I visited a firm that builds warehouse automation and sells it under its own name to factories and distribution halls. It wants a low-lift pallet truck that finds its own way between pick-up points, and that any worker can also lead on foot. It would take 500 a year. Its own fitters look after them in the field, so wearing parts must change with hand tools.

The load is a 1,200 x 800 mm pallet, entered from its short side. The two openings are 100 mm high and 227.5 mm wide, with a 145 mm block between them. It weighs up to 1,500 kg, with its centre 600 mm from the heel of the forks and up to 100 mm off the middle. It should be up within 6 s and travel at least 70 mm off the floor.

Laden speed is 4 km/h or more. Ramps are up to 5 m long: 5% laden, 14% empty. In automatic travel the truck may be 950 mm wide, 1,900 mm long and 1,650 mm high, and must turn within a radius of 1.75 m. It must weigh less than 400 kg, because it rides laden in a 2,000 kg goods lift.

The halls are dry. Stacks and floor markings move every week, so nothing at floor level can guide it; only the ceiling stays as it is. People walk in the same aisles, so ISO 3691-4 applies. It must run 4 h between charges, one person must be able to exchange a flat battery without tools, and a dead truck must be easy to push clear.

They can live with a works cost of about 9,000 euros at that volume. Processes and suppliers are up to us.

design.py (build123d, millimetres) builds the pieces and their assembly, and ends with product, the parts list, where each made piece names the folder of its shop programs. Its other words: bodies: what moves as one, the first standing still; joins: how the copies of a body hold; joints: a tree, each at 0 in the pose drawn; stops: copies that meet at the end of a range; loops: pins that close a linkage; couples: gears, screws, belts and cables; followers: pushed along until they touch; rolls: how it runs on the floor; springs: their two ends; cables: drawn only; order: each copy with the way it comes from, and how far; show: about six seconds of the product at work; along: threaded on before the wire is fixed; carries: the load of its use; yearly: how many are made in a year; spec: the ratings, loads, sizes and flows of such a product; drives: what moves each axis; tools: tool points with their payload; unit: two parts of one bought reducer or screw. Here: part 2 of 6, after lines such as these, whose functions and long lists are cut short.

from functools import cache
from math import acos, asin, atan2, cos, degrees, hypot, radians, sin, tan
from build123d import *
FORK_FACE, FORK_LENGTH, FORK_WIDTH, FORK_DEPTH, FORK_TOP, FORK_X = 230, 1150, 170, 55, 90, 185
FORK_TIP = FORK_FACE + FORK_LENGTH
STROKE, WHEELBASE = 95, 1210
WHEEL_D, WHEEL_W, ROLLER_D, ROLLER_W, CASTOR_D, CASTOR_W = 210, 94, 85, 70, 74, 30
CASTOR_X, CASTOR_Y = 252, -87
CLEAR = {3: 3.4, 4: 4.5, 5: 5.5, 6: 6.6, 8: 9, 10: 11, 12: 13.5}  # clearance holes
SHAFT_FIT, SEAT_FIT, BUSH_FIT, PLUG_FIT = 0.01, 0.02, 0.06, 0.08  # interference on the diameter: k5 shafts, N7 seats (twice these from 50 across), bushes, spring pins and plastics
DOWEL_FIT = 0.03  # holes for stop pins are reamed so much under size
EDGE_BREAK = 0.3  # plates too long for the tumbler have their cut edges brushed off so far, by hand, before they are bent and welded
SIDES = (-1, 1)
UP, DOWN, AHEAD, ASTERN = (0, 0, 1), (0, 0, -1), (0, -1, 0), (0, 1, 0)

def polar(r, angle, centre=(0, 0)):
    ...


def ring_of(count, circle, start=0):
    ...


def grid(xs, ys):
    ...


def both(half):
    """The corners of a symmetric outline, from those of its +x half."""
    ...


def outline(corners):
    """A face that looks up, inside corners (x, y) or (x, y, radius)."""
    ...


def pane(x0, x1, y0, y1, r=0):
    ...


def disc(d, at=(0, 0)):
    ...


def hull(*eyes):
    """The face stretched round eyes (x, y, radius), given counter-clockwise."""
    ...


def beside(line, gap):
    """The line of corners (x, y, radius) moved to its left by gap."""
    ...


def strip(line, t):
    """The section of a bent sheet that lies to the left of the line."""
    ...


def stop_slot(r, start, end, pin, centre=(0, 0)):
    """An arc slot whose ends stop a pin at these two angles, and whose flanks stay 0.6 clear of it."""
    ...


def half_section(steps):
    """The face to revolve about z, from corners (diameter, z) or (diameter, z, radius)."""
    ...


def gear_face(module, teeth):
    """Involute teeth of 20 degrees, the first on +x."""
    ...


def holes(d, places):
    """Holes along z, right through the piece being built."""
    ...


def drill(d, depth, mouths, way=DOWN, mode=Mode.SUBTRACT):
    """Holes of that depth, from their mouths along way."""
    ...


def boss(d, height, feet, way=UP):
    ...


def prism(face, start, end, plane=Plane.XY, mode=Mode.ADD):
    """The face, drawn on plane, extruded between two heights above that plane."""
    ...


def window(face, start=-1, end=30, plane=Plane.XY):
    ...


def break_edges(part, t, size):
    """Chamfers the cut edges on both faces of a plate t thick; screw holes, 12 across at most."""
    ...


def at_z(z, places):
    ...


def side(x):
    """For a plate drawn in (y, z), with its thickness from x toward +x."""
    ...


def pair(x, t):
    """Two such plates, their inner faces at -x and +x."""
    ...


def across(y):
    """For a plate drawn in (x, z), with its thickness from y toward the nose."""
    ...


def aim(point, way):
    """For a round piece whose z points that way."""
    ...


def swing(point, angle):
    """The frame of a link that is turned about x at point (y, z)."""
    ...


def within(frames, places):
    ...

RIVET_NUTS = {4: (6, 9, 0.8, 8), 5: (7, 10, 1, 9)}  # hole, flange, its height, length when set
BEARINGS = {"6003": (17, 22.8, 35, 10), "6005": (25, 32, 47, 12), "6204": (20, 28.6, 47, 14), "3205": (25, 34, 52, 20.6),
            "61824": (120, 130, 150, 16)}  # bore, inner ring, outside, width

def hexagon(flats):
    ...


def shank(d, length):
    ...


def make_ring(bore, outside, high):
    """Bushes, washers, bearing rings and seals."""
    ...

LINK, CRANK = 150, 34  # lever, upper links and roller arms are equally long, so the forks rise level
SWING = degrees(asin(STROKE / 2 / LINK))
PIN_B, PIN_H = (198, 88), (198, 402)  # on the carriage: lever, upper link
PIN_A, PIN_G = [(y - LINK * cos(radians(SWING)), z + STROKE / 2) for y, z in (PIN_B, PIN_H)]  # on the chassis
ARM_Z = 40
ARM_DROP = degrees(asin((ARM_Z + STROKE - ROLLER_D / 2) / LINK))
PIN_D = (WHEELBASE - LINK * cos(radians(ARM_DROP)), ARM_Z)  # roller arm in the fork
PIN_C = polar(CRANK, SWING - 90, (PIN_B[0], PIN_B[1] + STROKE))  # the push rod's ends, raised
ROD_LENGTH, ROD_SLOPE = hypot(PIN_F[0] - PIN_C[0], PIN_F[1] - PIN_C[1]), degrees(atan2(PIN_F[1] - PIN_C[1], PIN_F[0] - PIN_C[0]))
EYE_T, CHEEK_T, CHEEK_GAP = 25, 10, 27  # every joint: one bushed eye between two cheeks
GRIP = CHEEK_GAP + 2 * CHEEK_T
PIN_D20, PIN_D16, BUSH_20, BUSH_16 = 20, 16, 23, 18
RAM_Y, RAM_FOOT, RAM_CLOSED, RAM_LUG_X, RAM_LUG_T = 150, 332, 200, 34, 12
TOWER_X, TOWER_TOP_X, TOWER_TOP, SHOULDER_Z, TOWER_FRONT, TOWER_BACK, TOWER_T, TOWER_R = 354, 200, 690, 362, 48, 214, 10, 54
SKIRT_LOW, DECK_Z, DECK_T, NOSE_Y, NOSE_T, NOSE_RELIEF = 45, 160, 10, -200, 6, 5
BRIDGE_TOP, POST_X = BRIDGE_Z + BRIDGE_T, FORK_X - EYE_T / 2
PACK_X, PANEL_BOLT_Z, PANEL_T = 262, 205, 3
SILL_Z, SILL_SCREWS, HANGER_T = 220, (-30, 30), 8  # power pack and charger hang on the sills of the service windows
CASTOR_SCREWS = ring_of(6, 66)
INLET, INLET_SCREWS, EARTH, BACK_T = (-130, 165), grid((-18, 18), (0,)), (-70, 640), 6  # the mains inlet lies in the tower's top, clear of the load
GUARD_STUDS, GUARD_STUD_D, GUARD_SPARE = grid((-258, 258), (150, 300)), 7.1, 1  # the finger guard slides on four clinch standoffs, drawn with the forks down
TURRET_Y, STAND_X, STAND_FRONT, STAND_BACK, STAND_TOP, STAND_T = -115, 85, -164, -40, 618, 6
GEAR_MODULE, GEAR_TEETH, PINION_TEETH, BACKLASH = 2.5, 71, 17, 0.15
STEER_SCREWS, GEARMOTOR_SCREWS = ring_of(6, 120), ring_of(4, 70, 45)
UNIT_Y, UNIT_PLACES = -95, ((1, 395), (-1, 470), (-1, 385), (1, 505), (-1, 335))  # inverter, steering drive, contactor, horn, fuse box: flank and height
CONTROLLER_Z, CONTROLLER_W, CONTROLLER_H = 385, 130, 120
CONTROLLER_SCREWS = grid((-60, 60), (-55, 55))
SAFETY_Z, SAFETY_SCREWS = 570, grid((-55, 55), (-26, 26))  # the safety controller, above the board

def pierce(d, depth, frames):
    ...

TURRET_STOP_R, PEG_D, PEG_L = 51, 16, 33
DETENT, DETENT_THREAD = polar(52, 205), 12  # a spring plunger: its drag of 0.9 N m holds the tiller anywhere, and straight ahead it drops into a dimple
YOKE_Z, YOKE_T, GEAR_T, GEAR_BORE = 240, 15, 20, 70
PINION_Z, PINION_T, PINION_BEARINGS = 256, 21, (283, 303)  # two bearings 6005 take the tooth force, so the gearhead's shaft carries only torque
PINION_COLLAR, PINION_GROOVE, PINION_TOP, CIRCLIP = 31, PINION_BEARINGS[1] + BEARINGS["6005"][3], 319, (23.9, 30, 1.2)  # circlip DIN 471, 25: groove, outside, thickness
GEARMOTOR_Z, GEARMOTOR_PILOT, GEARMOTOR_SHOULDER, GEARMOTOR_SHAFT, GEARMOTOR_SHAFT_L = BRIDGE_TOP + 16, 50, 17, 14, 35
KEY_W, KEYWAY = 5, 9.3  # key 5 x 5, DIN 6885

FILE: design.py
def pinion_shank():
    """Its corners (diameter, z), from the teeth to the top."""
    seat, teeth, groove = 25 + SHAFT_FIT, PINION_Z + PINION_T, PINION_GROOVE + CIRCLIP[2] + 0.1
    return [(PINION_COLLAR, teeth), (PINION_COLLAR, PINION_BEARINGS[0]), (seat, PINION_BEARINGS[0]), (seat, PINION_GROOVE), (CIRCLIP[0], PINION_GROOVE), (CIRCLIP[0], groove),
            (seat, groove), (seat, PINION_TOP - 0.5), (24, PINION_TOP)]


@cache
def make_pinion():
    with BuildPart() as p:
        prism(gear_face(GEAR_MODULE, PINION_TEETH), PINION_Z, PINION_Z + PINION_T)
        revolve(half_section([(0, PINION_Z + PINION_T), *pinion_shank(), (0, PINION_TOP)]))
        holes(GEARMOTOR_SHAFT, [(0, 0)])
        window(pane(0, KEYWAY, -KEY_W / 2, KEY_W / 2), PINION_Z, PINION_TOP)
    return p.part


@cache
def make_gearmotor():
    with BuildPart() as p:
        prism(pane(-31, 31, -31, 31, 6), 0, 70)
        boss(GEARMOTOR_PILOT - 0.02, 3, [(0, 0, 0)], DOWN)
        prism(pane(-30, 30, -30, 30, 8), 70, 145)
        boss(52, 20, [(0, 0, 145)])
        drill(GEARMOTOR_SHOULDER + 0.1, 23, [(0, 0, -3)], UP)
        drill(5, 12, at_z(0, GEARMOTOR_SCREWS), UP)
    return p.part


@cache
def make_gearmotor_shaft():
    end = -GEARMOTOR_SHAFT_L
    with BuildPart() as p:
        prism(disc(GEARMOTOR_SHAFT - 0.03), end, 19.9)
        chamfer(p.edges().sort_by(Axis.Z)[0], 0.5)
        prism(disc(GEARMOTOR_SHOULDER), PINION_TOP - GEARMOTOR_Z + 0.2, 19.9)
        prism(pane(0, KEYWAY - 0.3, 0.01 - KEY_W / 2, KEY_W / 2 - 0.01), end + 2, end + 27)
    return p.part


@cache
def make_proximity_switch(d=12, length=70):
    with BuildPart() as p:
        prism(disc(d), 0, length)
    return p.part


# ---------------------------------------------------------------- wheel drive, drawn along its axle
AXLE = Pos(0, 0, WHEEL_D / 2) * side(0)
LEG_X, LEG_T, SPINDLE_END, MOTOR_END, HUB_D, RIM_D, RIM_FLANGE_T, CAP_T = 58, 20, -28, 100, 172, 180, 6, 8
RIM_GROOVES, RIM_GROOVE_W, RIM_GROOVE_D = (-30, -10, 10, 30), 4, RIM_D - 2  # the wheel maker casts the tread, 15 thick, into them over a bonding agent
LEAD_CLIP, LEAD_CLIP_FOOT, LEAD_CLIP_R, LEAD_CLIP_T = (40, 92), 13, 5.75, 1.6  # holds the leads of encoder and brake on the yoke's leg, inside the torque tube's way
WHEEL_BEARINGS, ROTOR_BEARINGS = (SPINDLE_END, 28), (17, MOTOR_END)
SPINDLE_D, WHEEL_SEAT = 119.96, 149.97  # g6 and M7: the wheel's bearings slide on the spindle, and are pressed into the hub
WEB, STATOR_Z, STATOR_L, STATOR_SEAT, SHIELD_END = (14, 27), 36, 44, 100.05, 113  # the stator is bonded in, cold
BRAKE_Z, BRAKE_END, SHAFT_END, MAGNET_Z, ENCODER_H = SHIELD_END + 2, SHIELD_END + 28, 137, 143, 11
FLANGE_SCREWS, SHIELD_SCREWS, REDUCER_SCREWS, BRAKE_SCREWS = ring_of(6, 136), ring_of(4, 110, 45), ring_of(8, 110, 22.5), ring_of(3, 72, 30)
HUB_SCREWS, OUTPUT_SCREWS, ENCODER_SCREWS = ring_of(8, 161), ring_of(6, 58), ring_of(2, 34)
CAP_SEAT, REDUCER_FLANGE_T, MOTOR_LEAD, LEAD_HOLE = CAP_T - WHEEL_W / 2, 5, 89, 10
LEAD_WAYS = [Rot(0, 0, a) * aim((0, 60, MOTOR_LEAD), ASTERN) for a in (15, 0, -15)]  # one for each phase
ROTOR_SEAT, WAVE_T = 35.01, 0.8  # the rotor's bearings slide in their seats, and a wave washer, drawn flat, presses both
STUB_D, BOND_D, SHAFT_KEYS, SHAFT_KEY_W, SHAFT_KEY_L, KEY_FLOOR = 11.99, 21.96, (2, 124), 4, 16, 3.5  # keys 4 x 4 x 16, DIN 6885


@cache
def make_yoke_leg():
    top = YOKE_Z - WHEEL_D / 2
    with BuildPart() as p:
        prism(disc(160), 0, LEG_T)
        prism(outline([(80, 0), (68, top), (-68, top), (-80, 0)]), 0, LEG_T)
        holes(120.4, [(0, 0)])
        holes(CLEAR[8], FLANGE_SCREWS)
        holes(5, [(LEAD_CLIP[0] + LEAD_CLIP_FOOT, LEAD_CLIP[1])])
        window(pane(-23.5, 23.5, 0, top + 1))  # the motor goes in with its leads through this way
    return p.part


@cache
def make_lead_clip():
    with BuildPart() as p:
        prism(disc(2 * LEAD_CLIP_R, (0, LEAD_CLIP_R)), -6, 6, Plane.XZ)
        prism(pane(0, LEAD_CLIP_FOOT + 6, 0, LEAD_CLIP_T), -6, 6, Plane.XZ)
        window(disc(8.2, (0, LEAD_CLIP_R)), -7, 7, Plane.XZ)
        holes(5.3, [(LEAD_CLIP_FOOT, 0)])
    return p.part


@cache
def make_motor_housing():
    seat = WHEEL_BEARINGS[1] + BEARINGS["61824"][3]
    with BuildPart() as p:
        revolve(half_section([(101, SPINDLE_END), (119, SPINDLE_END), (SPINDLE_D, SPINDLE_END + 0.5), (SPINDLE_D, seat), (126, seat), (126, seat + 4), (152, seat + 4),
                              (152, LEG_X), (120, LEG_X), (120, MOTOR_END - 1), (118, MOTOR_END),
                              (101, MOTOR_END), (STATOR_SEAT, MOTOR_END - 0.5), (STATOR_SEAT, STATOR_Z), (96, STATOR_Z), (96, WEB[1]), (36, WEB[1]),
                              (ROTOR_SEAT, WEB[1] - 0.5), (ROTOR_SEAT, ROTOR_BEARINGS[0]),
                              (29, ROTOR_BEARINGS[0]), (29, WEB[0]), (100, WEB[0]), (100, SPINDLE_END + 0.5)]))
        holes(8, FLANGE_SCREWS)
        drill(5, 13, at_z(SPINDLE_END, REDUCER_SCREWS), UP)
        drill(5, 12, at_z(MOTOR_END, SHIELD_SCREWS))
        pierce(LEAD_HOLE, 11, LEAD_WAYS)
    return p.part


@cache
def make_stator():
    with BuildPart() as p:
        prism(disc(100), 0, STATOR_L)
        prism(disc(92), -6, STATOR_L + 10)  # the heads of the winding
        holes(61, [(0, 0)])
    return p.part


def make_wheel_spacer():
    return make_ring(120.4, 128, WHEEL_BEARINGS[1] - WHEEL_BEARINGS[0] - BEARINGS["61824"][3])


@cache
def make_end_shield():
    pilot = MOTOR_END - 4
    with BuildPart() as p:
        revolve(half_section([(36, pilot), (99, pilot), (STATOR_SEAT - 0.1, pilot + 0.5), (STATOR_SEAT - 0.1, MOTOR_END), (120, MOTOR_END), (120, SHIELD_END - 1),
                              (118, SHIELD_END), (28, SHIELD_END), (28, MOTOR_END + 10 + WAVE_T),
                              (ROTOR_SEAT, MOTOR_END + 10 + WAVE_T), (ROTOR_SEAT, pilot + 0.5)]))
        holes(CLEAR[5], SHIELD_SCREWS)
        holes(5, BRAKE_SCREWS)
    return p.part


def key_face(z):
    return hull((0, z - (SHAFT_KEY_L - SHAFT_KEY_W) / 2, SHAFT_KEY_W / 2), (0, z + (SHAFT_KEY_L - SHAFT_KEY_W) / 2, SHAFT_KEY_W / 2))


@cache
def make_shaft_key():
    with BuildPart() as p:
        prism(key_face(0), KEY_FLOOR, KEY_FLOOR + SHAFT_KEY_W, Plane.YZ)
    return p.part


def keyed_bore(start, end):
    window(disc(12), start, end)
    window(pane(0, 7.8, -SHAFT_KEY_W / 2 - 0.01, SHAFT_KEY_W / 2 + 0.01), start, end)


@cache
def make_rotor_shaft():
    end, collar, seat = SHAFT_END, STATOR_Z + STATOR_L - 4, 17 + SHAFT_FIT
    with BuildPart() as p:
        revolve(half_section([(0, -8), (11, -8), (STUB_D, -7.5), (STUB_D, 13), (16, 13), (seat, 13.5), (seat, WEB[1]), (21, WEB[1]), (BOND_D, WEB[1] + 0.5), (BOND_D, collar),
                              (28, collar), (28, collar + 6), (22, collar + 6), (22, MOTOR_END),
                              (seat, MOTOR_END), (seat, MOTOR_END + 11.5), (16, MOTOR_END + 12), (STUB_D, MOTOR_END + 12), (STUB_D, end - 0.5), (11, end), (6.1, end),
                              (6.1, end - 4), (0, end - 4)]))
        for z in SHAFT_KEYS:
            window(key_face(z), KEY_FLOOR, STUB_D, Plane.YZ)
    return p.part


@cache
def make_magnet_holder():
    """Brass keeps the encoder's magnet away from the steel of the shaft."""
    top = MAGNET_Z + 3
    with BuildPart() as p:
        revolve(half_section([(0, SHAFT_END - 3.5), (5.4, SHAFT_END - 3.5), (6, SHAFT_END - 3.2), (6, SHAFT_END), (11, SHAFT_END), (11, top - 0.5), (10, top), (6.1, top),
                              (6.1, MAGNET_Z), (0, MAGNET_Z)]))
    return p.part


@cache
def make_reducer_ring():
    """Its flange is screwed to the spindle's end from outside, and keeps the wheel on."""
    face, end = SPINDLE_END - REDUCER_FLANGE_T, WEB[0] - 0.5
    with BuildPart() as p:
        revolve(half_section([(80, face), (126, face), (126, SPINDLE_END), (99.98, SPINDLE_END), (99.98, end), (26, end), (26, -15), (80, -15)]))
        holes(CLEAR[5], REDUCER_SCREWS)
    return p.part


@cache
def make_reducer_output():
    with BuildPart() as p:
        prism(disc(79.9), CAP_SEAT, -15.05)
        drill(8, 16, at_z(CAP_SEAT, OUTPUT_SCREWS), UP)
    return p.part


@cache
def make_reducer_input():
    with BuildPart() as p:
        prism(disc(25.9), -14.5, 13)
        keyed_bore(-9, 13)
    return p.part


@cache
def make_friction_plate():
    with BuildPart() as p:
        prism(disc(84), SHIELD_END, BRAKE_Z)
        holes(30, [(0, 0)])
        holes(CLEAR[5], BRAKE_SCREWS)
    return p.part


@cache
def make_brake():
    with BuildPart() as p:
        revolve(half_section([(60, BRAKE_Z), (84, BRAKE_Z), (84, BRAKE_END), (23, BRAKE_END), (23, BRAKE_Z + 9), (60, BRAKE_Z + 9)]))
        holes(CLEAR[5], BRAKE_SCREWS)
        drill(3, 8, at_z(BRAKE_END, ENCODER_SCREWS))
        drill(CLEAR[4], 14, at_z(BRAKE_END, ring_of(2, 56)))  # for a repair: at full lock they face the hatch, and two M4 screws draw the armature back
    return p.part


@cache
def make_brake_disc():
    with BuildPart() as p:
        prism(disc(59.9), 0.05, 8.95)
        prism(disc(22), 8.95, 18)
        keyed_bore(0, 18)
    return p.part


@cache
def make_encoder():
    with BuildPart() as p:
        prism(disc(44), 0, ENCODER_H)
        drill(18, MAGNET_Z + 4.2 - BRAKE_END, [(0, 0, 0)], UP)
        holes(CLEAR[3], ENCODER_SCREWS)
    return p.part


@cache
def make_wheel_hub():
    w, a, b = WHEEL_W / 2, WHEEL_BEARINGS[0] + BEARINGS["61824"][3], WHEEL_BEARINGS[1]
    with BuildPart() as p:
        revolve(half_section([(151, CAP_SEAT), (HUB_D - 1, CAP_SEAT), (HUB_D - 0.1, CAP_SEAT + 0.5), (HUB_D - 0.1, w - 0.5), (HUB_D - 1, w), (152, w), (WHEEL_SEAT, w - 1), (WHEEL_SEAT, b),
                              (143, b), (143, a), (WHEEL_SEAT, a), (WHEEL_SEAT, CAP_SEAT + 0.5)]))
        drill(6, 14, at_z(CAP_SEAT, HUB_SCREWS), UP)
    return p.part


def rim_grooves():
    """The corners (diameter, z) of the grooves in the rim."""
    w = RIM_GROOVE_W / 2
    return [corner for z in RIM_GROOVES for corner in ((RIM_D, z - w), (RIM_GROOVE_D, z - w), (RIM_GROOVE_D, z + w), (RIM_D, z + w))]


@cache
def make_tyre_rim():
    """Slides off the hub with its tread when the eight screws are out."""
    w, face = WHEEL_W / 2, -WHEEL_W / 2 - RIM_FLANGE_T
    with BuildPart() as p:
        revolve(half_section([(146, face), (RIM_D - 2, face), (RIM_D, face + 1), *rim_grooves(), (RIM_D, w), (HUB_D + 2, w), (HUB_D, w - 1), (HUB_D, -w), (146, -w)]))
        holes(CLEAR[6], HUB_SCREWS)
    return p.part


def tyre_section(core, outside, width, edge, ribs=()):
    """Crowned by a degree to each side."""
    half = [(core, width / 2), (outside - 2 * edge - 1, width / 2), (outside - (width - 2 * edge) * tan(radians(1)), width / 2 - edge)]
    return half_section([*half, (outside, 0), *((d, -z) for d, z in reversed(half)), *ribs])


@cache
def make_drive_tyre():
    with BuildPart() as p:
        revolve(tyre_section(RIM_D, WHEEL_D, WHEEL_W, 3, rim_grooves()))
    return p.part


@cache
def make_hub_cap():
    with BuildPart() as p:
        prism(disc(HUB_D - 0.6), 0, CAP_T)
        holes(CLEAR[6], HUB_SCREWS)
        holes(CLEAR[8], OUTPUT_SCREWS)
    return p.part


# ---------------------------------------------------------------- castors: each rises 22 against its spring (a ramp of 16% asks 18), so the drive wheel stays on the floor
CASTORS = [Pos(s * CASTOR_X, CASTOR_Y, 0) for s in SIDES]
TRAIL, CASTOR_GAP, CASTOR_FORK_TOP, CROWN_T, CASTOR_CHEEK_T, CASTOR_TRAVEL = 25, 44, 88, 10, 5, 22
SWIVEL_L, SWIVEL_TOP, GUIDE_LOW, GUIDE_TOP = 24, DECK_Z - DECK_T, 119, 154
SWIVEL_Z, SWIVEL_SEAT = SWIVEL_TOP - SWIVEL_L, SWIVEL_TOP - BEARINGS["3205"][3]
COIL_FOOT, COIL_HEAD, COIL_WIRE, COIL_FITTED = 78, 38, 5.6, 36
CASTOR_AXLE = Pos(0, TRAIL, CASTOR_D / 2) * side(0)


@cache
def make_swivel_housing():
    """Hangs under the deck on six screws; the deck shuts its bearing in."""
    seat = BEARINGS["3205"][2] - SEAT_FIT
    with BuildPart() as p:
        revolve(half_section([(46, SWIVEL_Z), (79, SWIVEL_Z), (80, SWIVEL_Z + 0.5), (80, SWIVEL_TOP - 0.5), (79, SWIVEL_TOP), (53, SWIVEL_TOP), (seat, SWIVEL_TOP - 0.5),
                              (seat, SWIVEL_SEAT), (46, SWIVEL_SEAT)]))
        drill(6, 14, at_z(SWIVEL_TOP, CASTOR_SCREWS))
    return p.part


@cache
def make_castor_guide():
    """Turns in the bearing; the stem slides in it. Its nose centres the spring, and stops the stem before the spring is solid."""
    seat, nose, flange = 25 + SHAFT_FIT, 25, CASTOR_FORK_TOP + COIL_FITTED
    with BuildPart() as p:
        revolve(half_section([(PIN_D20 + 1, GUIDE_LOW), (nose, GUIDE_LOW), (nose, flange), (COIL_HEAD, flange), (COIL_HEAD, flange + 4), (31, flange + 4),
                              (31, SWIVEL_SEAT), (seat, SWIVEL_SEAT), (seat, GUIDE_TOP - 0.5), (24, GUIDE_TOP), (PIN_D20, GUIDE_TOP), (PIN_D20, GUIDE_LOW + 0.5)]))
    return p.part


@cache
def make_castor_spring():
    with BuildPart() as p:
        revolve(half_section([(COIL_FOOT - 2 * COIL_WIRE, 0), (COIL_FOOT, 0), (COIL_HEAD, COIL_FITTED), (COIL_HEAD - 2 * COIL_WIRE, COIL_FITTED)]))
    return p.part


@cache
def make_castor_stem():
    stop, size, neck = GUIDE_LOW - CASTOR_TRAVEL, PIN_D20 - 0.06, GUIDE_TOP
    with BuildPart() as p:
        revolve(half_section([(0, CASTOR_FORK_TOP), (24, CASTOR_FORK_TOP), (24, stop), (size, stop), (size, neck - 0.5), (19, neck), (9.5, neck), (9.5, neck + 3),
                              (12, neck + 3), (12, neck + 18), (10, neck + 19), (0, neck + 19)]))
    return p.part


@cache
def make_castor_crown():
    with BuildPart() as p:
        prism(pane(-COIL_FOOT / 2 - 2, COIL_FOOT / 2 + 2, -COIL_FOOT / 2 - 2, TRAIL + 16, 8), CASTOR_FORK_TOP - CROWN_T, CASTOR_FORK_TOP)
    return p.part


@cache
def make_castor_cheek():
    z, top = CASTOR_D / 2, CASTOR_FORK_TOP - CROWN_T
    with BuildPart() as p:
        prism(outline([(-24, top), (-24, 62), (TRAIL - 8, z - 16, 10), (TRAIL + 16, z - 16, 10), (TRAIL + 16, top)]), 0, CASTOR_CHEEK_T)
        holes(12.5, [(TRAIL, z)])
    return p.part


@cache
def make_castor_wheel():
    with BuildPart() as p:
        revolve(tyre_section(20.1, CASTOR_D, CASTOR_W, 3))
    return p.part


@cache
def make_castor_sleeve():
    a, b = CASTOR_GAP / 2, CASTOR_W / 2 + 0.1
    with BuildPart() as p:
        revolve(half_section([(12.1, -a), (24, -a), (24, -b), (20, -b), (20, b), (24, b), (24, a), (12.1, a)]))
    return p.part


# ---------------------------------------------------------------- fork carriage, drawn with the forks down
RAISED = Pos(0, 0, STROKE)
FORK_T, FORK_LOW, TIP_START, TAPER_START, FACE_T = 6, FORK_TOP - FORK_DEPTH, FORK_TIP - 125, FORK_TIP - 90, 10
FACE_Y = FORK_FACE - FACE_T
WINDOW_X, WINDOW_START = 50, 1146
TIP_LINE = both([(FORK_WIDTH / 2, TIP_START), (FORK_WIDTH / 2, TAPER_START, 14), (42, FORK_TIP, 22)])
BAR_ZS, BAR_T, BAR_DEPTH = (330, 430), 15, 30
FORKS = [RAISED * Pos(s * FORK_X, 0, 0) for s in SIDES]
FORK_RIB_X, FORK_RIB_T, BOSS_D, BOSS_L, LOCK_SCREW = 38, 15, 36, 14, 6
GUARD_T, GUARD_GAP, GUARD_LOW, GUARD_RIM_T, GUARD_RIM_H, GUARD_RIM_GAP = 2, 1.6, 50, 3, 12, 2
GUARD_Y = TOWER_BACK + GUARD_GAP + GUARD_T
RIB_BEVEL, BEVEL_END, BEVEL_R = 8, PIN_B[1] + 27, 8.5  # the carriage ribs' weld bevels: their size, where they run out, and in what radius


def plate_line(low):
    x = FORK_X + FORK_WIDTH / 2
    return both([(x, low), (x, 424, 40), (202, 570, 30)])


def guard_line():
    return beside(plate_line(GUARD_LOW), -GUARD_RIM_GAP - GUARD_RIM_T)


@cache
def make_guard_sheet(brushed=EDGE_BREAK):
    """The carriage swings 8 away from the tower in mid stroke. This guard rides on its upper cross bar but slides straight up the tower's back,
    so it stays 1.6 from that, and covers its window at every height"""
    with BuildPart() as p:
        prism(outline(guard_line()), 0, GUARD_T)
        window(outline(both([(243, 0), (243, 310, 8), (217, 320, 8), (217, BAR_ZS[1] + BAR_T, 8)])))
        holes(GUARD_STUD_D, GUARD_STUDS)
        break_edges(p.part, GUARD_T, brushed)
    return p.part


@cache
def make_guard_rim(brushed=EDGE_BREAK):  # stands 2 from the carriage plate's edge, and overlaps it all through the stroke, so no gap opens for a finger
    with BuildPart() as p:
        prism(strip(guard_line(), GUARD_RIM_T), 0, GUARD_RIM_H)
        break_edges(p.part, GUARD_RIM_T, brushed)
    return p.part


@cache
def make_carriage_plate(brushed=EDGE_BREAK):
    with BuildPart() as p:
        prism(outline(plate_line(FORK_LOW)), 0, FACE_T)
        for s in SIDES:
            window(pane(s * FORK_X - 33, s * FORK_X + 33, 0, FORK_TOP - FORK_T - 4, 6))  # for the push rods
        break_edges(p.part, FACE_T, brushed)
    return p.part


@cache
def make_carriage_rib(brushed=EDGE_BREAK, bevel=RIB_BEVEL):
    """The lever's cheeks leave no room for fillets, so beside its pin the seam lies flush in two bevels, and is returned round the rib's foot.
    Above them it is a fillet of 7, left out where the upper link passes."""
    y, z = PIN_B[0] - 18, PIN_B[1] - 18
    with BuildPart() as p:
        prism(outline([(FACE_Y, z), (FACE_Y, BAR_ZS[1] + BAR_T), (y, BAR_ZS[1] + BAR_T, 6), (y, z, 18)]), 0, EYE_T)
        holes(BUSH_20, [PIN_B, PIN_H])
        break_edges(p.part, EYE_T, brushed)
        if bevel:
            for axis in (bevel - BEVEL_R, EYE_T + BEVEL_R - bevel):
                extrude(Plane.YZ.offset(FACE_Y) * -hull((0, axis, BEVEL_R), (BEVEL_END, axis, BEVEL_R)), (bevel + BEVEL_R) / 2, taper=45, mode=Mode.SUBTRACT)
    return p.part

@cache
def make_heel_gusset():  # one behind each rib of a fork takes its pull and moment up the plate
    with BuildPart() as p:
        prism(outline([(FACE_Y, FORK_LOW), (185, FORK_LOW, 10), (162, 70, 20), (162, 105, 20), (192, 135, 20), (192, 200, 60), (210, 300), (FACE_Y, 300)]), 0, FORK_RIB_T)
        holes(27, [PIN_B])  # the pins go in through these
        holes(23, [(PIN_C[0], PIN_C[1] - STROKE)])
    return p.part


@cache
def make_cross_bar(brushed=EDGE_BREAK):
    with BuildPart() as p:
        prism(pane(-POST_X, POST_X, FACE_Y - BAR_DEPTH, FACE_Y), 0, BAR_T)
        break_edges(p.part, BAR_T, brushed)
    return p.part


@cache
def make_ram_bracket():
    z, low, high, nose = RAM_FOOT + RAM_CLOSED, BAR_ZS[0] + BAR_T, BAR_ZS[1] - 0.3, FACE_Y - BAR_DEPTH
    with BuildPart() as p:
        prism(outline([(FACE_Y, low), (FACE_Y, high), (nose, high), (nose, high + BAR_T), (RAM_Y + 18, z + 22, 21), (RAM_Y - 22, z + 22, 21),
                       (RAM_Y - 22, z - 25, 22), (RAM_Y - 10, high + 10, 60), (nose, low)]), 0, RAM_LUG_T)
        holes(PIN_D20, [(RAM_Y, z)])
    return p.part


@cache
def make_fork(brushed=EDGE_BREAK):
    y = PIN_D[0]
    with BuildPart() as p:
        prism(strip(both([(FORK_WIDTH / 2, 0), (FORK_WIDTH / 2, FORK_TOP, 16)]), FORK_T), -TIP_START, -FORK_FACE, Plane.XZ)
        flank = [(FORK_FACE, FORK_LOW), (y - 130, FORK_LOW, 60), (y - 30, 19, 60), (y + 40, 19, 60), (TAPER_START, 46), (TAPER_START, 100), (FORK_FACE, 100)]
        prism(outline(flank), -100, 100, Plane.YZ, Mode.INTERSECT)
        window(pane(-WINDOW_X, WINDOW_X, WINDOW_START, FORK_TIP, 14), FORK_TOP - 8, FORK_TOP + 1)
        drill(64, FORK_T, [(0, y + 3, FORK_TOP)])  # the push rod's eye rises into it
        drill(20, FORK_T, at_z(FORK_TOP, grid((-49, 49), (y,))))  # kept clear of the bends
        drill(PIN_D20 + 0.5, FORK_WIDTH, [(FORK_WIDTH / 2, *PIN_D)], (-1, 0, 0))
        break_edges(p.part, FORK_T, brushed)
    return p.part


@cache
def make_fork_rib(brushed=EDGE_BREAK):
    top, end = FORK_TOP - FORK_T, PIN_D[0] - 45
    with BuildPart() as p:
        prism(outline([(FORK_FACE, top), (FORK_FACE, FORK_LOW + 1), (end - 90, FORK_LOW + 1, 60), (end, top - 18), (end, top)]), 0, FORK_RIB_T)
        break_edges(p.part, FORK_RIB_T, brushed)
    return p.part


@cache
def make_tip_plate():
    with BuildPart() as p:
        prism(outline(TIP_LINE), 0, FORK_T)
        window(outline(both([(WINDOW_X, TIP_START - 1), (WINDOW_X, TAPER_START + 20, 14), (38, TAPER_START + 53, 10)])))
    return p.part


@cache
def make_tip_band():
    with BuildPart() as p:
        prism(strip(TIP_LINE, FORK_T), 48, FORK_TOP - FORK_T)
    return p.part


@cache
def make_pivot_boss():
    with BuildPart() as p:
        revolve(half_section([(PIN_D20 + 1, 0), (BOSS_D, 0), (BOSS_D, BOSS_L - 0.5), (BOSS_D - 1, BOSS_L), (PIN_D20 + 1, BOSS_L), (PIN_D20, BOSS_L - 0.5),
                              (PIN_D20, 0.5)]))
        drill(LOCK_SCREW, BOSS_D / 2, [(0, -BOSS_D / 2, BOSS_L / 2)], ASTERN)
    return p.part


# ---------------------------------------------------------------- lever, links, rods, roller arms
LEVER = swing((PIN_B[0], PIN_B[1] + STROKE), SWING)
LINKS = [Pos(s * FORK_X, 0, 0) * swing(PIN_G, SWING) for s in SIDES]
RODS = [Pos(s * FORK_X, 0, 0) * swing(PIN_C, ROD_SLOPE) for s in SIDES]
ARMS = [fork * swing(PIN_D, -ARM_DROP) for fork in FORKS]
BOGIES = [Pos(s * FORK_X, WHEELBASE, ROLLER_D / 2) for s in SIDES]
TANDEM = 47
ROLLERS = within(BOGIES, [Pos(0, s * TANDEM, 0) for s in SIDES])
TORQUE_TUBE, TORQUE_TUBE_D, TORQUE_TUBE_WALL, TORQUE_TUBE_X, LEVER_SPACER = (-52, 62), 40, 5, FORK_X - CHEEK_GAP / 2 - 1, (-62, 8)
CHEEKS = pair(CHEEK_GAP / 2, CHEEK_T)
EYE_R, EYE_END, ROD_START, ADJUSTING_NUT_H = 13.5, 50, 85, 8
STUD_PITCHES, STUD_ENDS, STUD_HEXAGON, STUD_FLATS = (1.5, 2), (EYE_END - 23, ROD_START + 24), (EYE_END + 12, ROD_START - 13), 18  # at the eye, at the rod
BOGIE_X, BOGIE_T, ARM_X, ARM_T, ARM_TUBE_D, ARM_TUBE_X = 37, 12, 49.6, 12, 36, 63.5
CORE_D, JOURNAL_L = 70, 13
BOGIE_ROCK = ARM_DROP + degrees(asin((ROLLER_D / 2 - ARM_Z) / LINK))  # the arm's swing, which the bogie turns back
BOGIE_RANGE, BOGIE_STOP_D, BOGIE_STOP_R, BOGIE_STOP_ANGLE = (-52, 12), 8, 24, 198
BOGIE_STOP = polar(BOGIE_STOP_R, BOGIE_STOP_ANGLE, (LINK, 0))


@cache
def make_lever_plate():
    with BuildPart() as p:
        prism(hull((-LINK, 0, 20), (0, -CRANK, 16), (0, 0, 19), (*TORQUE_TUBE, 28)), 0, CHEEK_T)
        holes(PIN_D20, [(-LINK, 0), (0, 0)])
        holes(PIN_D16, [(0, -CRANK)])
        holes(TORQUE_TUBE_D + 0.4, [TORQUE_TUBE])
        holes(18.4, [LEVER_SPACER])
    return p.part


@cache
def make_torque_tube():
    with BuildPart() as p:
        prism(disc(TORQUE_TUBE_D), -TORQUE_TUBE_X, TORQUE_TUBE_X)
        holes(TORQUE_TUBE_D - 2 * TORQUE_TUBE_WALL, [(0, 0)])
    return p.part


@cache
def make_spacer():
    a, b = CHEEK_GAP / 2, GRIP / 2 - 3
    with BuildPart() as p:
        revolve(half_section([(0, -b), (17, -b), (18, 0.5 - b), (18, -a), (25, -a), (25, a), (18, a), (18, b - 0.5), (17, b), (0, b)]))
    return p.part


@cache
def make_link_plate():
    with BuildPart() as p:
        prism(hull((0, 0, 19), (LINK, 0, 19)), 0, CHEEK_T)
        holes(PIN_D20, [(0, 0), (LINK, 0)])
        holes(18.4, [(LINK / 2, 0)])
    return p.part


CLIP = (12, 23, 1.3)  # E-clip DIN 6799: groove, outside, thickness
END_PLAY, PIN_PLAY, AXLE_D = 0.8, 0.04, 19.99


@cache
def make_pin(d, grip):
    """A headed pin, f7, with a groove for its E-clip."""
    groove, _, t = CLIP
    a, size = -grip - END_PLAY, d - PIN_PLAY
    with BuildPart() as p:
        revolve(half_section([(0, 3), (d + 4, 3), (d + 5, 2.5), (d + 5, 0), (size, 0), (size, a + 0.8), (d - 1, a), (groove, a), (groove, a - t - 0.05),
                              (15, a - t - 0.05), (15, a - 4), (13, a - 5), (0, a - 5)]))
    return p.part


@cache
def make_push_rod(brushed=EDGE_BREAK):
    end = ROD_LENGTH
    edge = [(ROD_START, 14), (end - 330, 14), (end - 70, 9), (end, 6)]  # its neck passes over the arm's tube
    with BuildPart() as p:
        prism(outline([*edge, *((x, -y) for x, y in reversed(edge))]), 0, EYE_T)
        prism(disc(2 * EYE_R, (end, 0)), 0, EYE_T)
        holes(BUSH_16, [(end, 0)])
        drill(16, 30, [(ROD_START, 0, EYE_T / 2)], (1, 0, 0))
        break_edges(p.part, EYE_T, brushed)
    return p.part


@cache
def make_rod_eye():
    with BuildPart() as p:
        prism(pane(0, EYE_END, -12, 12), 0, EYE_T)
        prism(disc(2 * EYE_R), 0, EYE_T)
        holes(BUSH_16, [(0, 0)])
        drill(16, 28, [(EYE_END, 0, EYE_T / 2)], (-1, 0, 0))
    return p.part


def stud_section(middle):
    """Both threaded ends with their reliefs, and that diameter between them."""
    (a, b), (low, high) = STUD_ENDS, STUD_HEXAGON
    return [(0, a), (14, a), (16, a + 1), (16, low - 3), (13.6, low - 3), (13.6, low), (middle, low), (middle, high), (13, high), (13, high + 4), (16, high + 4),
            (16, b - 1.5), (13, b), (0, b)]


@cache
def make_adjusting_stud():
    """A differential screw, M16 x 1.5 in the eye and M16 x 2 in the rod, turned in place from under the fork.
    Each turn changes the rod by 0.5 and the fork's tip by 2.2; it has 2.5 turns each way."""
    with BuildPart() as p:
        revolve(half_section(stud_section(16)))
        prism(hexagon(STUD_FLATS), *STUD_HEXAGON)
    return p.part


@cache
def make_arm_plate():
    with BuildPart() as p:
        prism(hull((0, 0, 23), (LINK, 0, 18)), 0, ARM_T)
        holes(ARM_TUBE_D + 0.3, [(0, 0)])
        holes(BUSH_16, [(LINK, 0)])
        holes(BOGIE_STOP_D - DOWEL_FIT, [BOGIE_STOP])
    return p.part


@cache
def make_arm_ear():
    with BuildPart() as p:
        prism(hull((0, 0, 24), (0, CRANK, 14)), 0, CHEEK_T)
        holes(ARM_TUBE_D + 0.3, [(0, 0)])
        holes(PIN_D16, [(0, CRANK)])
    return p.part


@cache
def make_arm_tube():  # reamed right through after welding, so that both bushes lie in line
    x = ARM_TUBE_X
    half = [(BUSH_20, x - 0.5), (BUSH_20 + 1, x), (ARM_TUBE_D - 1, x), (ARM_TUBE_D, x - 0.5)]
    with BuildPart() as p:
        revolve(half_section([*half, *((d, -z) for d, z in reversed(half))]))
    return p.part


ARM_PIN_LOCK, LOCK_GROOVE, LOCK_GROOVE_W = FORK_WIDTH / 2 - FORK_T - BOSS_L / 2, 17, 5
AXLE_LOCK = BOGIE_X + BOGIE_T / 2


@cache
def make_arm_pin():
    """The point of a set screw stands in each groove, with 0.5 to spare on both sides."""
    d, end, a, b = PIN_D20 - PIN_PLAY, FORK_WIDTH / 2, ARM_PIN_LOCK - LOCK_GROOVE_W / 2, ARM_PIN_LOCK + LOCK_GROOVE_W / 2
    half = [(d, a), (LOCK_GROOVE, a), (LOCK_GROOVE, b), (d, b), (d, end - 0.8), (d - 1.6, end), (0, end)]
    with BuildPart() as p:
        revolve(half_section([*half, *((d, -z) for d, z in reversed(half))]))
    return p.part


@cache
def make_roller_axle():
    """With a cross hole for a spring pin near each end."""
    with BuildPart() as p:
        prism(disc(AXLE_D), -BOGIE_X - BOGIE_T, BOGIE_X + BOGIE_T)
        chamfer(p.edges().filter_by(GeomType.CIRCLE), 0.8)
        drill(5, AXLE_D + 2, [(0, AXLE_D / 2 + 1, s * AXLE_LOCK) for s in SIDES], AHEAD)
    return p.part


@cache
def make_bogie_plate():
    top = both([(TANDEM + 18, 18, 12), (TANDEM - 8, 18, 6), (26, 27, 10)])
    with BuildPart() as p:
        prism(outline([*top, *((-x, -y, r) for x, y, r in top)]), 0, BOGIE_T)
        window(stop_slot(BOGIE_STOP_R, *(BOGIE_STOP_ANGLE - ARM_DROP - a for a in BOGIE_RANGE[::-1]), BOGIE_STOP_D))  # keeps it from turning over
        holes(PIN_D20, grid((-TANDEM, TANDEM), (0,)))
        holes(12, [(0, 0)])
        drill(5, 36, [(s * TANDEM, 18, BOGIE_T / 2) for s in SIDES], AHEAD)
    return p.part


@cache
def make_roller_core():
    w, seat = ROLLER_W / 2, ROLLER_W / 2 - BEARINGS["6204"][3]
    half = [(41, seat), (47 - SEAT_FIT, seat), (47 - SEAT_FIT, w - 0.5), (48, w), (CORE_D, w)]
    with BuildPart() as p:
        revolve(half_section([*half, *((d, -z) for d, z in reversed(half))]))
    return p.part


@cache
def make_roller_tyre():
    with BuildPart() as p:
        revolve(tyre_section(CORE_D, ROLLER_D, ROLLER_W, 3))
    return p.part


# ---------------------------------------------------------------- hydraulics: a single-acting cylinder, let down by the weight of the forks
RAM = Pos(0, RAM_Y, RAM_FOOT)
PISTON_ROD_D, BARREL_D, BARREL_BORE, BORE_FLOOR, PISTON_LOW, PISTON_TOP, BARREL_TOP, GLAND_THREAD, PORT_Z = 36, 65, 45, 24, 36, 58, 175, 56, 32
GLAND_Z, GLAND_HEAD, PISTON_D = PISTON_TOP + STROKE, BARREL_TOP, BARREL_BORE - 0.4
SEAL, WIPER, PISTON_GUIDE, ROD_GUIDE = (PISTON_LOW + 10, 6), (GLAND_HEAD + 5, 5), (PISTON_LOW + 3, 4), (GLAND_HEAD - 9, 9.7)  # place and width of the grooves
GUIDE_T, WIPER_MOUTH, GLAND_TOP = 1.5, 41.5, GLAND_HEAD + 12  # only the guide strips touch bore and rod; the wiper's groove is to ISO 6195 A
RAM_GRIP, PORT_FACE, PORT_FLAT = 2 * (RAM_LUG_X + RAM_LUG_T), 31, 20


@cache
def make_ram_barrel():
    with BuildPart() as p:
        revolve(half_section([(0, -21), (BARREL_D - 8, -21), (BARREL_D, -17), (BARREL_D, BARREL_TOP), (GLAND_THREAD, BARREL_TOP), (GLAND_THREAD, GLAND_Z + 4),
                              (GLAND_THREAD + 1, GLAND_Z + 4), (GLAND_THREAD + 1, GLAND_Z - 1),
                              (BARREL_BORE + 2, GLAND_Z - 1), (BARREL_BORE, GLAND_Z - 4), (BARREL_BORE, BORE_FLOOR), (0, BORE_FLOOR)]))
        drill(PIN_D20, BARREL_D, [(BARREL_D / 2, 0, 0)], (-1, 0, 0))
        window(pane(-BARREL_D, BARREL_D, PORT_Z - PORT_FLAT / 2, PORT_Z + PORT_FLAT / 2), PORT_FACE, BARREL_D, Plane.YZ)
        drill(10, 11, [(PORT_FACE, 0, PORT_Z)], (-1, 0, 0))  # port M10 x 1 on a flat, ISO 9974-1
        drill(2, 8, [(0, -BARREL_D / 2, GLAND_Z + 1.5)], ASTERN)  # breather
    return p.part


@cache
def make_gland():
    bore, top, seat = PISTON_ROD_D + 0.4, GLAND_TOP, PISTON_ROD_D + 2 * GUIDE_T
    wiper = [(WIPER_MOUTH, sum(WIPER)), (PISTON_ROD_D + 8, sum(WIPER)), (PISTON_ROD_D + 8, WIPER[0]), (bore, WIPER[0])]
    guide = [(bore, sum(ROD_GUIDE)), (seat, sum(ROD_GUIDE)), (seat, ROD_GUIDE[0]), (bore, ROD_GUIDE[0])]
    with BuildPart() as p:
        revolve(half_section([(bore + 2, GLAND_Z), (GLAND_THREAD - 2, GLAND_Z), (GLAND_THREAD, GLAND_Z + 1), (GLAND_THREAD, GLAND_HEAD - 3),
                              (GLAND_THREAD - 2.5, GLAND_HEAD - 3), (GLAND_THREAD - 2.5, GLAND_HEAD), (BARREL_D, GLAND_HEAD),
                              (BARREL_D, top - 1), (BARREL_D - 2, top), (WIPER_MOUTH + 1, top), (WIPER_MOUTH, top - 0.5), *wiper, *guide, (bore, GLAND_Z + 1)]))
        drill(5, 5, at_z(top, ring_of(2, 56, 90)))  # for a pin spanner
    return p.part


@cache
def make_wiper():
    rod, (z, w) = PISTON_ROD_D, WIPER
    with BuildPart() as p:
        revolve(half_section([(rod + 2, z), (rod + 8.4, z), (rod + 8.4, z + w), (WIPER_MOUTH - 0.5, z + w), (rod + 1, z + w + 3), (rod - 0.6, z + w + 3), (rod + 2, z + 2)]))
    return p.part


@cache
def make_guide_strip(bore, width):
    """Cut from the roll and laid round, with a gap between its ends."""
    with BuildPart() as p:
        add(make_ring(bore, bore + 2 * GUIDE_T - 0.04, width - 0.2))
        window(pane(0, bore, -1, 1))
    return p.part


@cache
def make_piston():
    """In one with its rod; its nose keeps the port open."""
    top, (z, w), rod, seat = RAM_CLOSED + 21, SEAL, PISTON_ROD_D, BARREL_BORE - 2 * GUIDE_T
    with BuildPart() as p:
        revolve(half_section([(0, BORE_FLOOR), (28, BORE_FLOOR), (30, BORE_FLOOR + 1), (30, PISTON_LOW), (PISTON_D - 2, PISTON_LOW), (PISTON_D, PISTON_LOW + 1),
                              (PISTON_D, PISTON_GUIDE[0]), (seat, PISTON_GUIDE[0]), (seat, sum(PISTON_GUIDE)), (PISTON_D, sum(PISTON_GUIDE)),
                              (PISTON_D, z), (BARREL_BORE - 8, z), (BARREL_BORE - 8, z + w), (PISTON_D, z + w),
                              (PISTON_D, PISTON_TOP), (rod, PISTON_TOP), (rod, top - 5), (rod - 3, top), (0, top)]))
        drill(PIN_D20, rod, [(rod / 2, 0, RAM_CLOSED)], (-1, 0, 0))
    return p.part


@cache
def make_hose_fitting():
    with BuildPart() as p:
        prism(hexagon(14), 0, 8)
        prism(disc(10), -8, 0)
        prism(disc(12), 8, 26)
        holes(4, [(0, 0)])
    return p.part


CHARGER, PACK = [Pos(s * PACK_X, TOWER_FRONT + TOWER_T, 0) for s in SIDES]
MANIFOLD, PACK_MOTOR_Y, PACK_PORT, PACK_VALVE = (172, 246), 60, (-35, 92, 258), (-28, 16, 286)
PACK_TILT, PACK_LIFT = 30, 114  # it tips forward on its ledge, and is drawn out of the service window


def hang_on_sill():
    """The ledge that lies on the sill, and the thread for the side panel's bolt."""
    prism(pane(-40, 40, -TOWER_T, 0), SILL_Z, SILL_Z + HANGER_T)
    drill(CLEAR[6], HANGER_T, [(x, -TOWER_T / 2, SILL_Z + HANGER_T) for x in SILL_SCREWS])
    drill(8, 16, [(0, 0, PANEL_BOLT_Z)], ASTERN)


@cache
def make_power_pack():
    """All that is serviced looks into the window."""
    low, top = MANIFOLD
    with BuildPart() as p:
        prism(pane(-43, 43, 0, 100, 3), low + 30, top)  # manifold with its valves
        prism(pane(-43, 43, 0, 90, 3), low, low + 30)  # pump
        prism(pane(-21, 43, 2, 86, 12), low - 70, low)  # tank, 0.35 l; the ram takes 0.15
        prism(disc(78, (0, PACK_MOTOR_Y)), top, top + 128)  # motor
        prism(pane(-20, 20, PACK_MOTOR_Y - 22, PACK_MOTOR_Y + 22, 4), top + 128, top + 164)  # its start contactor and fuse
        boss(15, PACK_PORT[2] - top, [(*PACK_PORT[:2], top)])
        boss(26, PACK_VALVE[2] - top, [(*PACK_VALVE[:2], top)])  # lowering solenoid
        boss(22, 24, [(29, 14, top)])  # filler with dipstick
        boss(14, 8, [(0, 0, top - 9)], AHEAD)  # relief valve's setting screw
        hang_on_sill()
    return p.part


@cache
def make_charger():
    with BuildPart() as p:
        prism(pane(-42, 42, 0, 56, 2), 175, 315)
        for x in range(-36, 37, 12):
            prism(pane(x - 1.5, x + 1.5, 56, 68), 175, 315)
        hang_on_sill()
    return p.part


@cache
def make_mains_inlet():  # takes a connector C13, IEC 60320; drawn with its flap shut
    with BuildPart() as p:
        prism(pane(-22, 22, -17, 17, 4), 0, 3)
        prism(pane(-13.5, 13.5, -15.5, 15.5, 2), -28, 0)
        prism(pane(-14, 14, -17, 15, 3), 3, 6)
        boss(6, 20, [(-10, 14, 5)], (1, 0, 0))
        holes(CLEAR[3], INLET_SCREWS)
    return p.part


# ---------------------------------------------------------------- electrics under the cover
FLANKS = [Plane((s * STAND_X, UNIT_Y, z), x_dir=(0, s, 0), z_dir=(s, 0, 0)).location for s, z in UNIT_PLACES]
CONTROLLER, BOARD_T, SPACER_H = Pos(0, 0, CONTROLLER_Z) * across(STAND_FRONT), 1.6, 8
SAFETY = Pos(0, 0, SAFETY_Z) * across(STAND_FRONT)
CONTROLLER_PLUGS = {  # side-entry plugs: the edge that each looks out of (degrees), and its place along that edge
    "supply": (180, 36), "contactor": (180, 20), "steering": (180, -2), "charger": (180, -18), "right lamp": (180, -30),
    "brake": (0, -42), "inverter": (0, -27), "left lamp": (0, -12), "power pack": (0, 2), "horn": (0, 16), "safety": (0, 34),
    "right stop": (90, 48.5), "battery": (90, 33), "home": (90, 19), "swivel": (90, 7.5), "tiller": (90, -18), "mast": (90, -33.5),
    "left stop": (90, -48),
    "height": (270, 20), "release": (270, 38)}
TILLER_PLUGS = {"bus": (270, 0), "key": (270, 20), "throttle": (90, 12), "belly": (90, -20), "lift": (0, -8), "lower": (0, 8), "horn": (180, -8), "mode": (180, 8)}


def plug_mouth(plug, width, height, out=0):
    """Where a plug's lead leaves its board, or a point further out."""
    angle, along = plug
    return polar(along, angle + 90, polar((height if angle % 180 else width) / 2 + out, angle))


@cache
def make_flanged_unit(base, body, high, screws):
    """A bought unit on a base plate with screw holes: inverter, steering drive, contactor, fuse box, horn, safety controller, release battery."""
    with BuildPart() as p:
        prism(pane(-base[0] / 2, base[0] / 2, -base[1] / 2, base[1] / 2, 4), 0, 5)
        prism(pane(-body[0] / 2, body[0] / 2, -body[1] / 2, body[1] / 2, min(body) / 8), 5, high)
        fillet(p.edges().group_by(Axis.Z)[-1], 2)
        holes(CLEAR[5], screws)
    return p.part


@cache
def make_controller_board():
    with BuildPart() as p:
        prism(pane(-CONTROLLER_W / 2, CONTROLLER_W / 2, -CONTROLLER_H / 2, CONTROLLER_H / 2, 3), 0, BOARD_T)
        holes(3.2, CONTROLLER_SCREWS)
    return p.part


# ---------------------------------------------------------------- stop buttons and lamps
@cache
def make_stop_guard():
    with BuildPart() as p:
        revolve(half_section([(0, -40), (22, -40), (22, 0), (74, 0), (72, 24, 2), (62, 24, 2), (60, 4), (0, 4)]))
        window(pane(-40, 40, -15, 15), 9, 30)
    return p.part


@cache
def make_stop_mushroom():
    with BuildPart() as p:
        revolve(half_section([(0, 4), (20, 4), (20, 16), (40, 18), (40, 27, 4), (14, 31, 20), (0, 31)]))
    return p.part


@cache
def make_lamp():
    with BuildPart() as p:
        extrude(pane(-23, 23, -40, 40, 22.9), 12, taper=12)
        fillet(p.edges().group_by(Axis.Z)[-1], 6)
        boss(16, 22, [(0, 0, 0)], DOWN)
    return p.part


# ---------------------------------------------------------------- turret and tiller
TURRET = Pos(0, TURRET_Y, 0)
TURRET_Z, TURRET_T, TURRET_D, TURRET_L, TURRET_SEAT = 643, 12, 130, 56, 14
TURRET_TOP, TURRET_SWIVEL = TURRET_Z + TURRET_T, STAND_TOP - TURRET_L
SPINDLE_FOOT, SENSOR_SCREWS = TURRET_SWIVEL - 32, ring_of(2, 60, 90)
TILLER_PIVOT, TILLER_LEAN, TILLER_RANGE, HEAD_LEAN = (-137, 698), 8, 80, 27
TILLER = swing(TILLER_PIVOT, TILLER_LEAN)
TILLER_W, TILLER_DEPTH, TILLER_WALL, TILLER_START, TILLER_KNEE, NECK_L = 60, 40, 2.5, 38, 255, 100
MITRE = (HEAD_LEAN - TILLER_LEAN) / 2
GRIP_HEAD = TILLER * Pos(0, 0, TILLER_KNEE) * Rot(90 + 2 * MITRE, 0, 0)  # y along the head, z toward the operator
LUG_X, FOOT_R, CAP_L = 41, 34, 19
TILLER_STOP_R, TILLER_STOP_D, TILLER_STOP_L = 24, 10, 100  # one pin through both cheeks; it runs in a slot of each lug
LUG_FACE, CAP_HOLLOW, CAP_SCREW_Z = LUG_X + CHEEK_T, 11.5, 15
BARREL_X = LUG_FACE + 1.2
DAMPER_D, DAMPER_H, DAMPER_EAR_T, DAMPER_EAR_R, DAMPER_ANGLE = 47, 10.3, 1.6, 28, 45  # one under each cap; they let the tiller rise in 0.8 s, and 0.4 J is left for the stop
DAMPER_STUB, DAMPER_FLAT, LOCK_ANGLE, LOCK_FLAT = 14, 5.5, 20, 8.5  # the shaft turns with the tiller: a set screw in each cheek bears on a flat
DIMPLE_D, DIMPLE_DEPTH, DETENT_NOSE, DETENT_L, DETENT_GAP = 6, 1.8, 6, 26, 2.5  # the dimple is a drill's point
SPRING_WIRE, SPRING_R, SPRING_COILS, SPRING_PITCH, SPRING_X, SPRING_LEGS = 5, 15, 10, 5.1, -24.5, (60, 52)
SPRING_END = SPRING_X + SPRING_PITCH * (SPRING_COILS + TILLER_LEAN / 360)
SHROUD_TOP, SHROUD_T, SHROUD_ANGLE, SHROUD_TAIL, SHROUD_TAB = grid((-19, 19), (53,)), 1.5, 175, 14, (27, 32)  # with the tiller down its tail stays clear of the spring's leg and the cable
SHROUD_END, SHROUD_FOOT = [polar(along, SHROUD_ANGLE + 90, polar(FOOT_R, SHROUD_ANGLE)) for along in (SHROUD_TAIL, SHROUD_TAIL / 2)]
SHROUD_FEET = [aim((s * (TILLER_W + CHEEK_T) / 2, *SHROUD_FOOT), (0, *polar(1, SHROUD_ANGLE))) * Pos(0, 0, SHROUD_T) for s in SIDES]
SHROUD_Y = -TILLER_DEPTH / 2 - RIVET_NUTS[4][2]
SWITCH_X, SWITCH_ANGLE, SWITCH_L, SWITCH_TAB, BRAKE_ZONE = 33, 330, 22, (5, 11), 10  # two switches: each finds a notch in its cheek at both ends of the tiller's travel
ANGLE_SWITCHES = [swing(TILLER_PIVOT, SWITCH_ANGLE - 90) * Pos(s * SWITCH_X, 0, FOOT_R + 1) * Rot(0, 0, 90 + 90 * s) for s in SIDES]


@cache
def make_turret_housing():  # holds two bearings 6005, and hangs under the stand's top on six screws
    seat, upper = 47 - SEAT_FIT, TURRET_L - TURRET_SEAT
    with BuildPart() as p:
        revolve(half_section([(48, 0), (79, 0), (80, 0.5), (80, TURRET_L - 0.5), (79, TURRET_L), (48, TURRET_L), (seat, TURRET_L - 0.5), (seat, upper), (41, upper),
                              (41, TURRET_SEAT), (seat, TURRET_SEAT), (seat, 0.5)]))
        drill(6, 14, at_z(TURRET_L, CASTOR_SCREWS))
        drill(4, 10, at_z(0, SENSOR_SCREWS), UP)
    return p.part


@cache
def make_turret_peg():
    with BuildPart() as p:
        prism(disc(PEG_D), 0, PEG_L)
    return p.part


@cache
def make_turret_spindle():
    seat, end, nut = STAND_TOP - 2, SPINDLE_FOOT, TURRET_SWIVEL - 8
    with BuildPart() as p:
        revolve(half_section([(13, end), (19, end), (19.98, end + 0.5), (19.98, nut), (23, nut), (25, nut + 1), (25, TURRET_SWIVEL + 4.5),
                              (25 + SHAFT_FIT, TURRET_SWIVEL + 5), (25 + SHAFT_FIT, seat),
                              (31, seat), (31, TURRET_Z), (25, TURRET_Z), (25, TURRET_TOP - 3), (13, TURRET_TOP - 3), (12, TURRET_TOP - 3.5), (12, end + 0.5)]))
    return p.part


@cache
def make_turret_disc():
    with BuildPart() as p:
        prism(disc(TURRET_D), 0, TURRET_T)
        holes(25.3, [(0, 0)])
        holes(PEG_D + 0.3, [(0, TURRET_STOP_R)])
        holes(SPRING_WIRE + 0.2, [(SPRING_END, TILLER_PIVOT[0] + SPRING_R - TURRET_Y)])
        with Locations(DETENT):
            Cone(DIMPLE_D / 2, 0, DIMPLE_DEPTH, align=(Align.CENTER, Align.CENTER, Align.MIN), mode=Mode.SUBTRACT)
    return p.part


@cache
def make_detent_plunger():
    with BuildPart() as p:
        revolve(half_section([*shank(DETENT_THREAD, DETENT_L), (DETENT_NOSE + 0.1, 0), (DETENT_NOSE + 0.1, -12), (0, -12)]))
        window(hexagon(6), -DETENT_L, 4 - DETENT_L)
    return p.part


@cache
def make_detent_nose():
    r = DETENT_NOSE / 2
    centre = DETENT_GAP + DIMPLE_DEPTH - r * hypot(DIMPLE_D / 2, DIMPLE_DEPTH) / (DIMPLE_D / 2)
    with BuildPart() as p:
        revolve(half_section([(0, -8), (DETENT_NOSE, -8), (DETENT_NOSE, centre + r, r), (0, centre + r)]))
    return p.part


@cache
def make_turret_lug():
    y, z = TILLER_PIVOT
    with BuildPart() as p:
        prism(disc(2 * FOOT_R + 2, TILLER_PIVOT), 0, CHEEK_T)
        prism(outline([(y - 16, TURRET_TOP), (y + 46, TURRET_TOP), (y + FOOT_R - 2, z + 8), (y - 16, z)]), 0, CHEEK_T)
        holes(BUSH_20, [TILLER_PIVOT])
        holes(4, [polar(s * DAMPER_EAR_R, DAMPER_ANGLE, TILLER_PIVOT) for s in SIDES])
        window(stop_slot(TILLER_STOP_R, 90 + TILLER_LEAN, 90 + TILLER_LEAN + TILLER_RANGE, TILLER_STOP_D, TILLER_PIVOT))  # ends the tiller's travel both ways
    return p.part


@cache
def make_tiller_damper():
    with BuildPart() as p:
        prism(hull((-DAMPER_EAR_R, 0, 4.5), (0, 0, DAMPER_D / 2), (DAMPER_EAR_R, 0, 4.5), (0, 0, DAMPER_D / 2)), 0, DAMPER_EAR_T)
        prism(disc(DAMPER_D), DAMPER_EAR_T, DAMPER_H)
        holes(20.1, [(0, 0)])
        holes(CLEAR[4], ring_of(2, 2 * DAMPER_EAR_R))
    return p.part


@cache
def make_damper_rotor():
    with BuildPart() as p:
        prism(disc(20), 0.2, DAMPER_H)
        holes(DAMPER_STUB + 0.1, [(0, 0)])
        prism(pane(DAMPER_FLAT + 0.05, 8, -5, 5), 0.2, DAMPER_H)
    return p.part


@cache
def make_swivel_sensor():
    with BuildPart() as p:
        revolve(half_section([(44, 0), (70, 0), (70, -24), (34, -24), (34, -8), (44, -8)]))
        holes(CLEAR[4], SENSOR_SCREWS)
    return p.part


@cache
def make_sensor_rotor(bore, outside, length):
    """With a set screw near its free end."""
    with BuildPart() as p:
        prism(disc(outside), 0, length)
        holes(bore, [(0, 0)])
        drill(3, outside / 2, [(0, outside / 2, 3.5)], AHEAD)
    return p.part


@cache
def make_switch_tab():
    with BuildPart() as p:
        prism(outline([(SWITCH_X - LUG_X, -8), (9, -8, 5), (9, 8, 5), (SWITCH_X - LUG_X, 8)]), 0, SWITCH_TAB[1] - SWITCH_TAB[0])
        holes(8, [(0, 0)])
    return p.part


def tiller_shaft_section():
    d, shoulder, end = PIN_D20 - PIN_PLAY, LUG_FACE - 1, BARREL_X + CAP_HOLLOW
    half = [(d, shoulder - 0.8), (d - 1.6, shoulder), (DAMPER_STUB, shoulder), (DAMPER_STUB, end - 0.5), (DAMPER_STUB - 1, end), (0, end)]
    return [*half, *((d, -z) for d, z in reversed(half))]


SHAFT_FLATS = ((LOCK_FLAT, TILLER_W / 2 + 1, TILLER_W / 2 + CHEEK_T - 1), (DAMPER_FLAT, LUG_FACE - 0.5, BARREL_X + CAP_HOLLOW + 1))  # from the axis; from, to


@cache
def make_tiller_shaft():
    with BuildPart() as p:
        revolve(half_section(tiller_shaft_section()))
        for s in SIDES:
            drill(6, 14, [(0, 0, s * (BARREL_X + CAP_HOLLOW))], (0, 0, -s))
            for floor, start, end in SHAFT_FLATS:
                window(pane(floor, PIN_D20, -PIN_D20, PIN_D20), *sorted((s * start, s * end)))
    return p.part


def barrel_cap_section():
    """Hollow for its damper; the screw's hole is left out."""
    d, case, ears = 2 * FOOT_R + 2, DAMPER_D + 3, 2 * DAMPER_EAR_R + 10
    return [(ears, 0), (d, 0), (d, 12, 10), (30, CAP_L), (11, CAP_L), (11, CAP_SCREW_Z), (0, CAP_SCREW_Z), (0, CAP_HOLLOW), (case, CAP_HOLLOW), (case, 5), (ears, 5)]


@cache
def make_barrel_cap():
    with BuildPart() as p:
        revolve(half_section(barrel_cap_section()))
        holes(CLEAR[6], [(0, 0)])
    return p.part
